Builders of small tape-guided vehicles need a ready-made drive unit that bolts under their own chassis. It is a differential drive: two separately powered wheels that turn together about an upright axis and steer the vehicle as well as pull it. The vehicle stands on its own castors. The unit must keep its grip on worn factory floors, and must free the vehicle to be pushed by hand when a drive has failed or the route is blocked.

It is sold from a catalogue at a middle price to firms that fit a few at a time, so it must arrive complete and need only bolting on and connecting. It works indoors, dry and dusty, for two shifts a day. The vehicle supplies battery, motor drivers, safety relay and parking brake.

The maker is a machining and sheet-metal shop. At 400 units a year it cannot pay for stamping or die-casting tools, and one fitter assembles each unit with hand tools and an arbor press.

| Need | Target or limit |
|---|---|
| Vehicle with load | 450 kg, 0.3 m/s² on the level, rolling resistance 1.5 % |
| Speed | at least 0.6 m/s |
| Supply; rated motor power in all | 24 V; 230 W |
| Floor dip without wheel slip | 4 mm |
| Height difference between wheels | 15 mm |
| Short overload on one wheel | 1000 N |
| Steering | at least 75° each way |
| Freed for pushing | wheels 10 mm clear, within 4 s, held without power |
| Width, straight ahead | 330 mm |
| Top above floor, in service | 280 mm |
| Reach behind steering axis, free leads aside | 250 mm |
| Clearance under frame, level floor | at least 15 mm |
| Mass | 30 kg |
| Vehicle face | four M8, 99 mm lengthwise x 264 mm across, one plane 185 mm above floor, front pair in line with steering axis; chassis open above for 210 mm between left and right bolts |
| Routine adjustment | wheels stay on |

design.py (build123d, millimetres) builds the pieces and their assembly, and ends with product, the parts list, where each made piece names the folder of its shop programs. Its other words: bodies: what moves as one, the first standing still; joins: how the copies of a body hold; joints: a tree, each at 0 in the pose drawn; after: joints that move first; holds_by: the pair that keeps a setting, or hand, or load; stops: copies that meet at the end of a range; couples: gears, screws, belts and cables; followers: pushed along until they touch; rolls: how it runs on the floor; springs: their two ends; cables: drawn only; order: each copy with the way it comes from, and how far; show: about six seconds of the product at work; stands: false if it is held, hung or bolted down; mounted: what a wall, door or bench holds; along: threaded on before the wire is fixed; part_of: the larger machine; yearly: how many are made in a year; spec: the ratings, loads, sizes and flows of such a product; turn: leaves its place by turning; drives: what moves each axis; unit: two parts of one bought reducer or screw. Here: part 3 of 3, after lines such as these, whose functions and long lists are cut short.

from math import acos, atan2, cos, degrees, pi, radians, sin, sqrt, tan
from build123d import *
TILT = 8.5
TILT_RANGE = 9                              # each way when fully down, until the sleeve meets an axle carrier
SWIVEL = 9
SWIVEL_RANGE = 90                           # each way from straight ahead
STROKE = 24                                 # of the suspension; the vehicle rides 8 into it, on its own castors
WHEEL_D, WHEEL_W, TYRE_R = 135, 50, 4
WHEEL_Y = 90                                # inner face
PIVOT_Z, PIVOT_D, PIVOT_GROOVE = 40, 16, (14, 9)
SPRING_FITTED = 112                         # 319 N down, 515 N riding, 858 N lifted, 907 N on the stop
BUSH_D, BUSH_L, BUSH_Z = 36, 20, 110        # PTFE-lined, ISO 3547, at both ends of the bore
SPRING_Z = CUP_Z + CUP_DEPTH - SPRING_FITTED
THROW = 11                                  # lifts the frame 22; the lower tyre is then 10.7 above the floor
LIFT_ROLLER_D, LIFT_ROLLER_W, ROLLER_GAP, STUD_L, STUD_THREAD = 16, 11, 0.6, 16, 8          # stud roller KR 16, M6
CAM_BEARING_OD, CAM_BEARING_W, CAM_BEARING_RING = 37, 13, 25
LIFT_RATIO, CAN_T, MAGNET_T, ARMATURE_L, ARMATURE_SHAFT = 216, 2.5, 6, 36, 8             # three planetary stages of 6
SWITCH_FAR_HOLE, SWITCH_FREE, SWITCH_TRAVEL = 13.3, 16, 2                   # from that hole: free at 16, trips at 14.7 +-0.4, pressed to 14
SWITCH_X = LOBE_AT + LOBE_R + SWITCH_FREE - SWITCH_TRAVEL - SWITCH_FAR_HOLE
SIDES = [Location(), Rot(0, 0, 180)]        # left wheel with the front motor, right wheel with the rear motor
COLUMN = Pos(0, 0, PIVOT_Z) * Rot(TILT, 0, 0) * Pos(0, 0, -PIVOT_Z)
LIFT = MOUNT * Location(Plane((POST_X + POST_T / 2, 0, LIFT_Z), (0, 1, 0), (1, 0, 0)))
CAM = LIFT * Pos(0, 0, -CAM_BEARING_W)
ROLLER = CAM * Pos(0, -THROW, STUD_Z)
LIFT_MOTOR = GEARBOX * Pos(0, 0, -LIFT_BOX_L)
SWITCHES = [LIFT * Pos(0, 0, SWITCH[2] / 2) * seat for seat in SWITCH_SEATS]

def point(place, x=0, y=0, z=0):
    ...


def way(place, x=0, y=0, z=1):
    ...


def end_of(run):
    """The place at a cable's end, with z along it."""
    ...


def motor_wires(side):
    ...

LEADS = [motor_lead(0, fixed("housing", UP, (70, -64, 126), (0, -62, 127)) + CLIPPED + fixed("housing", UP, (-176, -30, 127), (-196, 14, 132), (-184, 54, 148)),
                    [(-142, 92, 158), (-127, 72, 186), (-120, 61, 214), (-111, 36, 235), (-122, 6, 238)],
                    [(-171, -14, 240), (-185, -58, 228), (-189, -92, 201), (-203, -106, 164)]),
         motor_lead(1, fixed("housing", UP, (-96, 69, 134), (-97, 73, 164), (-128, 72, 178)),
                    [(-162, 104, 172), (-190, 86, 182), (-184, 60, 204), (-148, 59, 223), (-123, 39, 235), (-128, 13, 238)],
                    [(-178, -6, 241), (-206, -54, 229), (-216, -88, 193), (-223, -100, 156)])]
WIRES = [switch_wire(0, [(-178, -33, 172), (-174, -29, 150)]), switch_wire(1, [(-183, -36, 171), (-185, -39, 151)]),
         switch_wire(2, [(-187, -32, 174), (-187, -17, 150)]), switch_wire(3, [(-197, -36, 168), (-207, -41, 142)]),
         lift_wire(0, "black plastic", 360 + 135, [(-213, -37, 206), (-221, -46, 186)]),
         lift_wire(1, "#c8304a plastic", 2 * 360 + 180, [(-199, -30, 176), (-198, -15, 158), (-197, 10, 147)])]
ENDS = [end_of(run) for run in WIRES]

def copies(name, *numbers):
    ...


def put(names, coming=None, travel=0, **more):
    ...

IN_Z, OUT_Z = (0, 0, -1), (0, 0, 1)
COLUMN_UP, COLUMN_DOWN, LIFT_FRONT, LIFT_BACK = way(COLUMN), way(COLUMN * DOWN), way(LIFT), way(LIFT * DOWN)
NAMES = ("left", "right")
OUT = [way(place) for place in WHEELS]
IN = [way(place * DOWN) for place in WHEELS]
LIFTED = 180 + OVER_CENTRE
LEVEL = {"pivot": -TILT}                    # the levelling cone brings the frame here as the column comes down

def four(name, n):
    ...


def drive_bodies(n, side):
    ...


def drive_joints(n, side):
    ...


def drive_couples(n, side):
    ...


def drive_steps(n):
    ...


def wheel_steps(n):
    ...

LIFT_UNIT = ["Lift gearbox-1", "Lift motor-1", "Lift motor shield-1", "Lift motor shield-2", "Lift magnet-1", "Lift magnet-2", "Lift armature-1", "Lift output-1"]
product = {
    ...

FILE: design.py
    "bodies": {
        "housing": ["Housing-1"],
        **drive_bodies(1, "left"), **drive_bodies(2, "right"),
        # The seat and the thrust bearing's upper race slide with the column but turn with the spring
        "column": ["Column shaft-1", "Pivot pin-1", "Pivot set screw-1", "Stop pin-1", "Lift disc-1", "Lock nut-1", "Thrust bearing-1", "Spring seat-1", "Seat clip-1"],
        "mount": ["Mount plate-1", "Sleeve-1", "Levelling cone-1", "Guide bush-1", "Guide bush-2", "Shaft wiper-1", "Hood-1", "Spring cup-1", "Cup screw-1", "Cup dowel-1", "Die spring-1", "Lift plate-1",
                  "Cam bearing outer ring-1", "Limit switch-1", "Limit switch-2", *LIFT_UNIT[:-2],
                  "Bundle tie-1", "Lead plug-1", "Lead plug-2", *copies("Wire marker", *range(1, 7)), *copies("Wire terminal", *range(1, 7)),
                  *four("Flange screw", 1), *four("Hood screw", 1), *four("Hood nut", 1), *four("Lift plate screw", 1), *four("Lift bolt", 1), *four("Switch screw", 1)],
        "cam": ["Lift output-1", "Cam key-1", "Lift cam-1", "Cam set screw-1", "Cam stop pin-1", "Roller stud-1", "Cam bearing inner ring-1"],
        "lift armature": ["Lift armature-1"],
        "roller": ["Roller ring-1"],
        "lowered plunger": ["Switch plunger-1"],
        "lifted plunger": ["Switch plunger-2"],
    },
    "joins": [
        # The tyre is moulded onto the core's crown, which is left bare of paint, grit-blasted and primed for it.
        *([f"Tyre-{n}", f"Wheel core-{n}", "overmould"] for n in (1, 2)),
        *([f"Bearing outer ring-{n}", f"Wheel core-{(n + 1) // 2}", "press"] for n in (1, 2, 3, 4)),
        *([f"Pivot bush-{n}", f"Pivot cheek-{n}", "press"] for n in (1, 2)),
        *([f"Stub axle-{n}", f"Axle carrier-{n}", "press"] for n in (1, 2)),
        *([copy, "Sleeve-1", "press"] for copy in ("Guide bush-1", "Guide bush-2", "Shaft wiper-1", "Levelling cone-1")),
        *([nut, "Mount plate-1", "press"] for nut in four("Hood nut", 1)),
        *([f"Cheek dowel-{n}", f"Pivot cheek-{cheek}", "press"] for n, cheek in ((1, 2), (2, 1), (3, 1), (4, 2))),
        ["Stop pin-1", "Column shaft-1", "press"], ["Cup dowel-1", "Hood-1", "press"], ["Cam stop pin-1", "Lift cam-1", "press"],
        ["Cam bearing outer ring-1", "Lift plate-1", "press"], ["Cam bearing inner ring-1", "Lift cam-1", "press"],
        ["Front lead tie-1", "Housing-1", "linked"], ["Rear lead tie-1", "Housing-1", "linked"], ["Bundle tie-1", "Lift motor shield-1", "tie"],
    ],
    "joints": [
        *drive_joints(1, "left"), *drive_joints(2, "right"),
        # The floor rocks the axle frame under the column, and the two wheels steer it about the column.
        {"name": "pivot", "type": "hinge", "on": "housing", "moves": "column", "at": [0, 0, PIVOT_Z], "axis": [1, 0, 0], "range": [-TILT_RANGE - TILT, TILT_RANGE - TILT], "holds_by": "load"},
        {"name": "column", "type": "turn-slide", "on": "column", "moves": "mount", "at": point(COLUMN, z=BUSH_Z + BUSH_L), "axis": COLUMN_UP,
         "range": {"slide": [-STROKE, 0], "turn": [-SWIVEL_RANGE - SWIVEL, SWIVEL_RANGE - SWIVEL]}, "holds_by": "load", "after": LEVEL},
        {"name": "lift", "type": "hinge", "on": "mount", "moves": "cam", "at": point(CAM, z=CAM_BEARING_W / 2), "axis": LIFT_BACK, "range": [0, LIFTED], "after": LEVEL},
        {"name": "lift armature", "type": "hinge", "on": "mount", "moves": "lift armature", "at": point(LIFT_MOTOR), "axis": LIFT_BACK},
        {"name": "lift roller", "type": "hinge", "on": "cam", "moves": "roller", "at": point(ROLLER, z=ROLLER_GAP + LIFT_ROLLER_W / 2), "axis": LIFT_FRONT},
        {"name": "lowered switch", "type": "slide", "on": "mount", "moves": "lowered plunger", "at": point(SWITCHES[0], SWITCH_X), "axis": way(SWITCHES[0], 1, 0, 0), "range": [-SWITCH_TRAVEL, 0]},
        {"name": "lifted switch", "type": "slide", "on": "mount", "moves": "lifted plunger", "at": point(SWITCHES[1], SWITCH_X), "axis": way(SWITCHES[1], 1, 0, 0), "range": [0, SWITCH_TRAVEL]},
    ],
    "stops": [
        *({"joint": "pivot", "at": s * TILT_RANGE - TILT, "between": ["Sleeve-1", f"Axle carrier-{n}"]} for s, n in ((-1, 1), (1, 2))),
        *({"joint": "column.turn", "at": s * SWIVEL_RANGE - SWIVEL, "between": ["Sleeve-1", "Stop pin-1"]} for s in (1, -1)),
        {"joint": "column.slide", "at": -STROKE, "between": ["Levelling cone-1", "Stub axle-1"]},
        {"joint": "column.slide", "at": 0, "between": ["Roller ring-1", "Lift disc-1"]},
        {"joint": "lift", "at": LIFTED, "between": ["Cam stop pin-1", "Lift plate-1"]},
    ],
    "couples": [*drive_couples(1, "left"), *drive_couples(2, "right"),
                {"follows": "lift armature", "drive": "lift", "ratio": LIFT_RATIO, "between": ["Lift armature-1", "Lift output-1"], "unit": True}],
    "followers": [
        {"joint": "column.slide", "between": ["Roller ring-1", "Lift disc-1"], "toward": 1},
        {"joint": "lowered switch", "between": ["Switch plunger-1", "Lift cam-1"], "toward": -1},
        {"joint": "lifted switch", "between": ["Switch plunger-2", "Lift cam-1"], "toward": -1},
    ],
    "springs": [{"copy": "Die spring-1", "from": ["column", point(COLUMN, z=SPRING_Z)], "to": ["mount", point(COLUMN, z=SPRING_Z + SPRING_FITTED)]}],
    "rolls": {"along": [1, 0, 0], "wheels": [["left wheel", "Tyre-1"], ["right wheel", "Tyre-2"]]},
    # Wheels: 0.32 N m at 3000 rpm, through 30:1 at 0.86 and the chain at 0.95; the driver allows 1.25 times that to start.
    #   Both pull 231 N at 0.71 m/s, enough for 500 kg at 0.3 m/s2; spring and own weight give 710 N on the tyres, 390 N of grip;
    #   in a dip of 4, less 140 N of friction in the guide bushes, 260 N are left.
    # Lift: 0.095 N m through 216:1 at 0.73; spring, hanging frame and bush friction ask 11 N m at most. The driver's limit of 3 A
    #   keeps the gearbox under its 25 N m. Lifted, the load presses the cam onto its stop with 2 N m.
    "drives": [*({"joint": f"{side} wheel", "by": [f"Motor stator-{n}", f"Motor rotor-{n}"], "rated": 7.8, "peak": 9.7, "speed": 600} for n, side in enumerate(NAMES, 1)),
               {"joint": "lift", "by": ["Lift motor-1", "Lift armature-1"], "rated": 15, "peak": 22, "speed": 83}],
    # Supply: the vehicle's 24 V battery through its safety relay; drivers, relay and parking brake belong to the vehicle.
    #   stop buttons, bumper and scanner: the drivers brake at peak torque, which stops 500 kg in 0.35 m, and the relay opens 1.5 s later;
    #     whenever it is off, its break contacts close each motor's phases over braking resistors, 8 A at full speed
    #   left and right motor: a brushless driver each, 24 V, 6 A rated, 8 A peak, fuse 10 A; three phases in lead 1 and lead 2, to the lead plugs
    #   Hall boards: 5 V, 20 mA from the same drivers; five wires in the same leads
    #   lift motor: H-bridge driver, 24 V, 2 A, limited to 3 A, off after 4 s, fuse 4 A; the red and the black wire, to pin terminals
    #   limit switches: stop inputs of that driver, 24 V, 10 mA; two black wires each, to pin terminals; each trips 9 degrees before
    #     the end of the cam's range, and the driver shorts the motor, which stands within 4 degrees: lifted, 5 past dead centre
    "cables": [*motor_wires(SIDES[0]), *motor_wires(SIDES[1]), *LEADS, *WIRES],
    # Every screw without a spring washer goes in with medium thread locker, as does the lock nut; pivot, cone and spring are greased.
    # Once a chain is closed, its four nuts are eased with an open spanner from above and below, the gearmotor is levered out
    # to 3 of sag, and they are drawn tight again; the T-heads hold themselves, and both wheels stay on.
    "order": [
        {"group": "front cheek", "steps": [put("Pivot cheek-1"), put("Pivot bush-1", (-1, 0, 0), 15), put("Cheek dowel-2", OUT[0], 12), put("Cheek dowel-3", OUT[1], 12)]},
        {"group": "rear cheek", "steps": [put("Pivot cheek-2"), put("Pivot bush-2", (1, 0, 0), 15), put("Cheek dowel-1", OUT[0], 12), put("Cheek dowel-4", OUT[1], 12)]},
        *({"group": f"carrier {n}", "steps": [put(f"Axle carrier-{n}"), put(f"Stub axle-{n}", IN[n - 1], 100)]} for n in (1, 2)),
        put("@carrier 1"), put("@front cheek", IN[0], 20), put("@rear cheek", IN[0], 20), put(four("Cheek screw", 1), OUT[0], 35),
        put("@carrier 2", OUT[1], 20), put(four("Cheek screw", 2), OUT[1], 35),
        put("Housing-1", OUT_Z, 110), put(copies("Wall shim", 1, 2), IN_Z, 95),
        put(four("Top screw", 1), OUT_Z, 15), put(four("Side screw", 1), OUT[0], 15), put(four("Side screw", 2), OUT[1], 15),
        put(copies("Lead clip", 1, 2), OUT_Z, 10), put(copies("Clip screw", 1, 2), OUT_Z, 10),
        {"group": "cam", "steps": [put("Lift cam-1"), put("Cam stop pin-1", LIFT_BACK, 15), put(["Roller stud-1", "Roller ring-1"], LIFT_FRONT, 20)]},
        {"group": "lift gearmotor", "steps": [put(LIFT_UNIT), put("Cam key-1", way(LIFT, 1, 0, 0), 8)]},
        {"group": "lift", "steps": [
            put("Lift plate-1"), put(["Cam bearing inner ring-1", "Cam bearing outer ring-1"], LIFT_FRONT, 15), put("@cam", LIFT_FRONT, 15), put("@lift gearmotor", LIFT_BACK, 40), put(four("Lift bolt", 1), LIFT_BACK, 80),
            put("Cam set screw-1", way(LIFT, 1, 0, 0), 20), *(put([f"Limit switch-{n}", f"Switch plunger-{n}"], way(SWITCHES[n - 1], 1, 0, 0), 25) for n in (1, 2)),
            put(four("Switch screw", 1), LIFT_FRONT, 20)]},
        {"group": "plate", "steps": [put("Mount plate-1"), put(four("Hood nut", 1), COLUMN_DOWN, 10)]},
        {"group": "mount", "steps": [
            put("Sleeve-1"), put("Levelling cone-1", COLUMN_DOWN, 45), put("Guide bush-1", COLUMN_UP, 60), put("Guide bush-2", COLUMN_UP, 30), put("Shaft wiper-1", COLUMN_UP, 10),
            put("@plate", COLUMN_UP, 10), put(four("Flange screw", 1), COLUMN_UP, 15),
            put("@lift", COLUMN_UP, 40), put(copies("Lift plate screw", 3, 4), COLUMN_DOWN, 15)]},
        {"group": "cartridge", "steps": [put("Spring seat-1"), put("Thrust bearing-1", COLUMN_DOWN, 10), put("Seat clip-1", (-1, 0, 0), 12)]},
        {"group": "hood", "steps": [put("Hood-1"), put("Cup dowel-1", COLUMN_DOWN, 10), put("Spring cup-1", COLUMN_DOWN, 10), put("Cup screw-1", COLUMN_DOWN, 20)]},
        {"group": "column", "steps": [
            put("Column shaft-1"), put("Stop pin-1", (-1, 0, 0), 30), put("@mount", COLUMN_UP, 140), put("Lift disc-1", COLUMN_UP, 40), put("Lock nut-1", COLUMN_UP, 15),
            put("@cartridge", COLUMN_UP, 100), put("Die spring-1", COLUMN_UP, 90),
            put("@hood", COLUMN_UP, 70),        # laid on the free spring; its four screws, run down in turn, draw it the last 13
            put(four("Hood screw", 1), COLUMN_UP, 30), put(copies("Lift plate screw", 1, 2), COLUMN_UP, 15)]},
        put("@column", OUT_Z, 110, turn={"at": [0, 0, PIVOT_Z], "axis": [1, 0, 0], "angle": -TILT}),         # lowered upright through the housing's opening
        put("Pivot pin-1", (1, 0, 0), 80), put("Pivot set screw-1", COLUMN_DOWN, 15),
        *drive_steps(1), *drive_steps(2), *wheel_steps(1), *wheel_steps(2),
        put("Front lead tie-1", in_place="tied"), put("Rear lead tie-1", in_place="tied"),
        put("Bundle tie-1", in_place="tied"), put(copies("Wire marker", *range(1, 7)), in_place="threaded"),
        *(put(f"Wire terminal-{n}", way(end), 10) for n, end in enumerate(ENDS, 1)), *(put(f"Lead plug-{n}", way(end_of(run)), 10) for n, run in enumerate(LEADS, 1)),
    ],
    "show": [
        {"move": {"pivot": -TILT, "column.turn": -SWIVEL}, "seconds": 0.7},
        {"move": {"roll": 300}, "seconds": 1.2},
        {"move": {"column.turn": 60, "roll": 400}, "seconds": 1.0},
        {"move": {"column.turn": -70, "roll": 200}, "seconds": 1.2},
        {"move": {"column.turn": -SWIVEL, "roll": 0}, "seconds": 0.9},
        {"move": {"lift": LIFTED}, "seconds": 2.3},
        {"move": {"lift": 0}, "seconds": 2.3},
    ],
    "stands": False, "mounted": ["Mount plate-1"], "part_of": "automated guided vehicle",
    "spec": {"grams": 27000, "volts": 24, "watts": 230,
             "loads": [{"on": "Spring cup-1", "newtons": 907, "way": COLUMN_UP}, {"on": "Roller ring-1", "newtons": 1060, "way": COLUMN_DOWN},
                       {"on": "Tyre-1", "newtons": 1000, "way": [0, 0, 1], "at": [0, WHEEL_Y + WHEEL_W / 2, 0]},
                       {"on": "Tyre-2", "newtons": 370, "way": [-1, 0, 0], "at": [0, -WHEEL_Y - WHEEL_W / 2, 0]},
                       {"joint": "left wheel", "newton_metres": 9.7}, {"joint": "lift", "newton_metres": 22},
                       {"joint": "column.turn", "newton_metres": 33}, {"on": "Levelling cone-1", "newtons": 2450, "way": COLUMN_UP}],
             "work": [{"drive": "lift", "by": "motor", "out": "column.slide", "travel": THROW * (1 - cos(radians(LIFTED))), "newtons": 200, "rated": 15000}]},
}
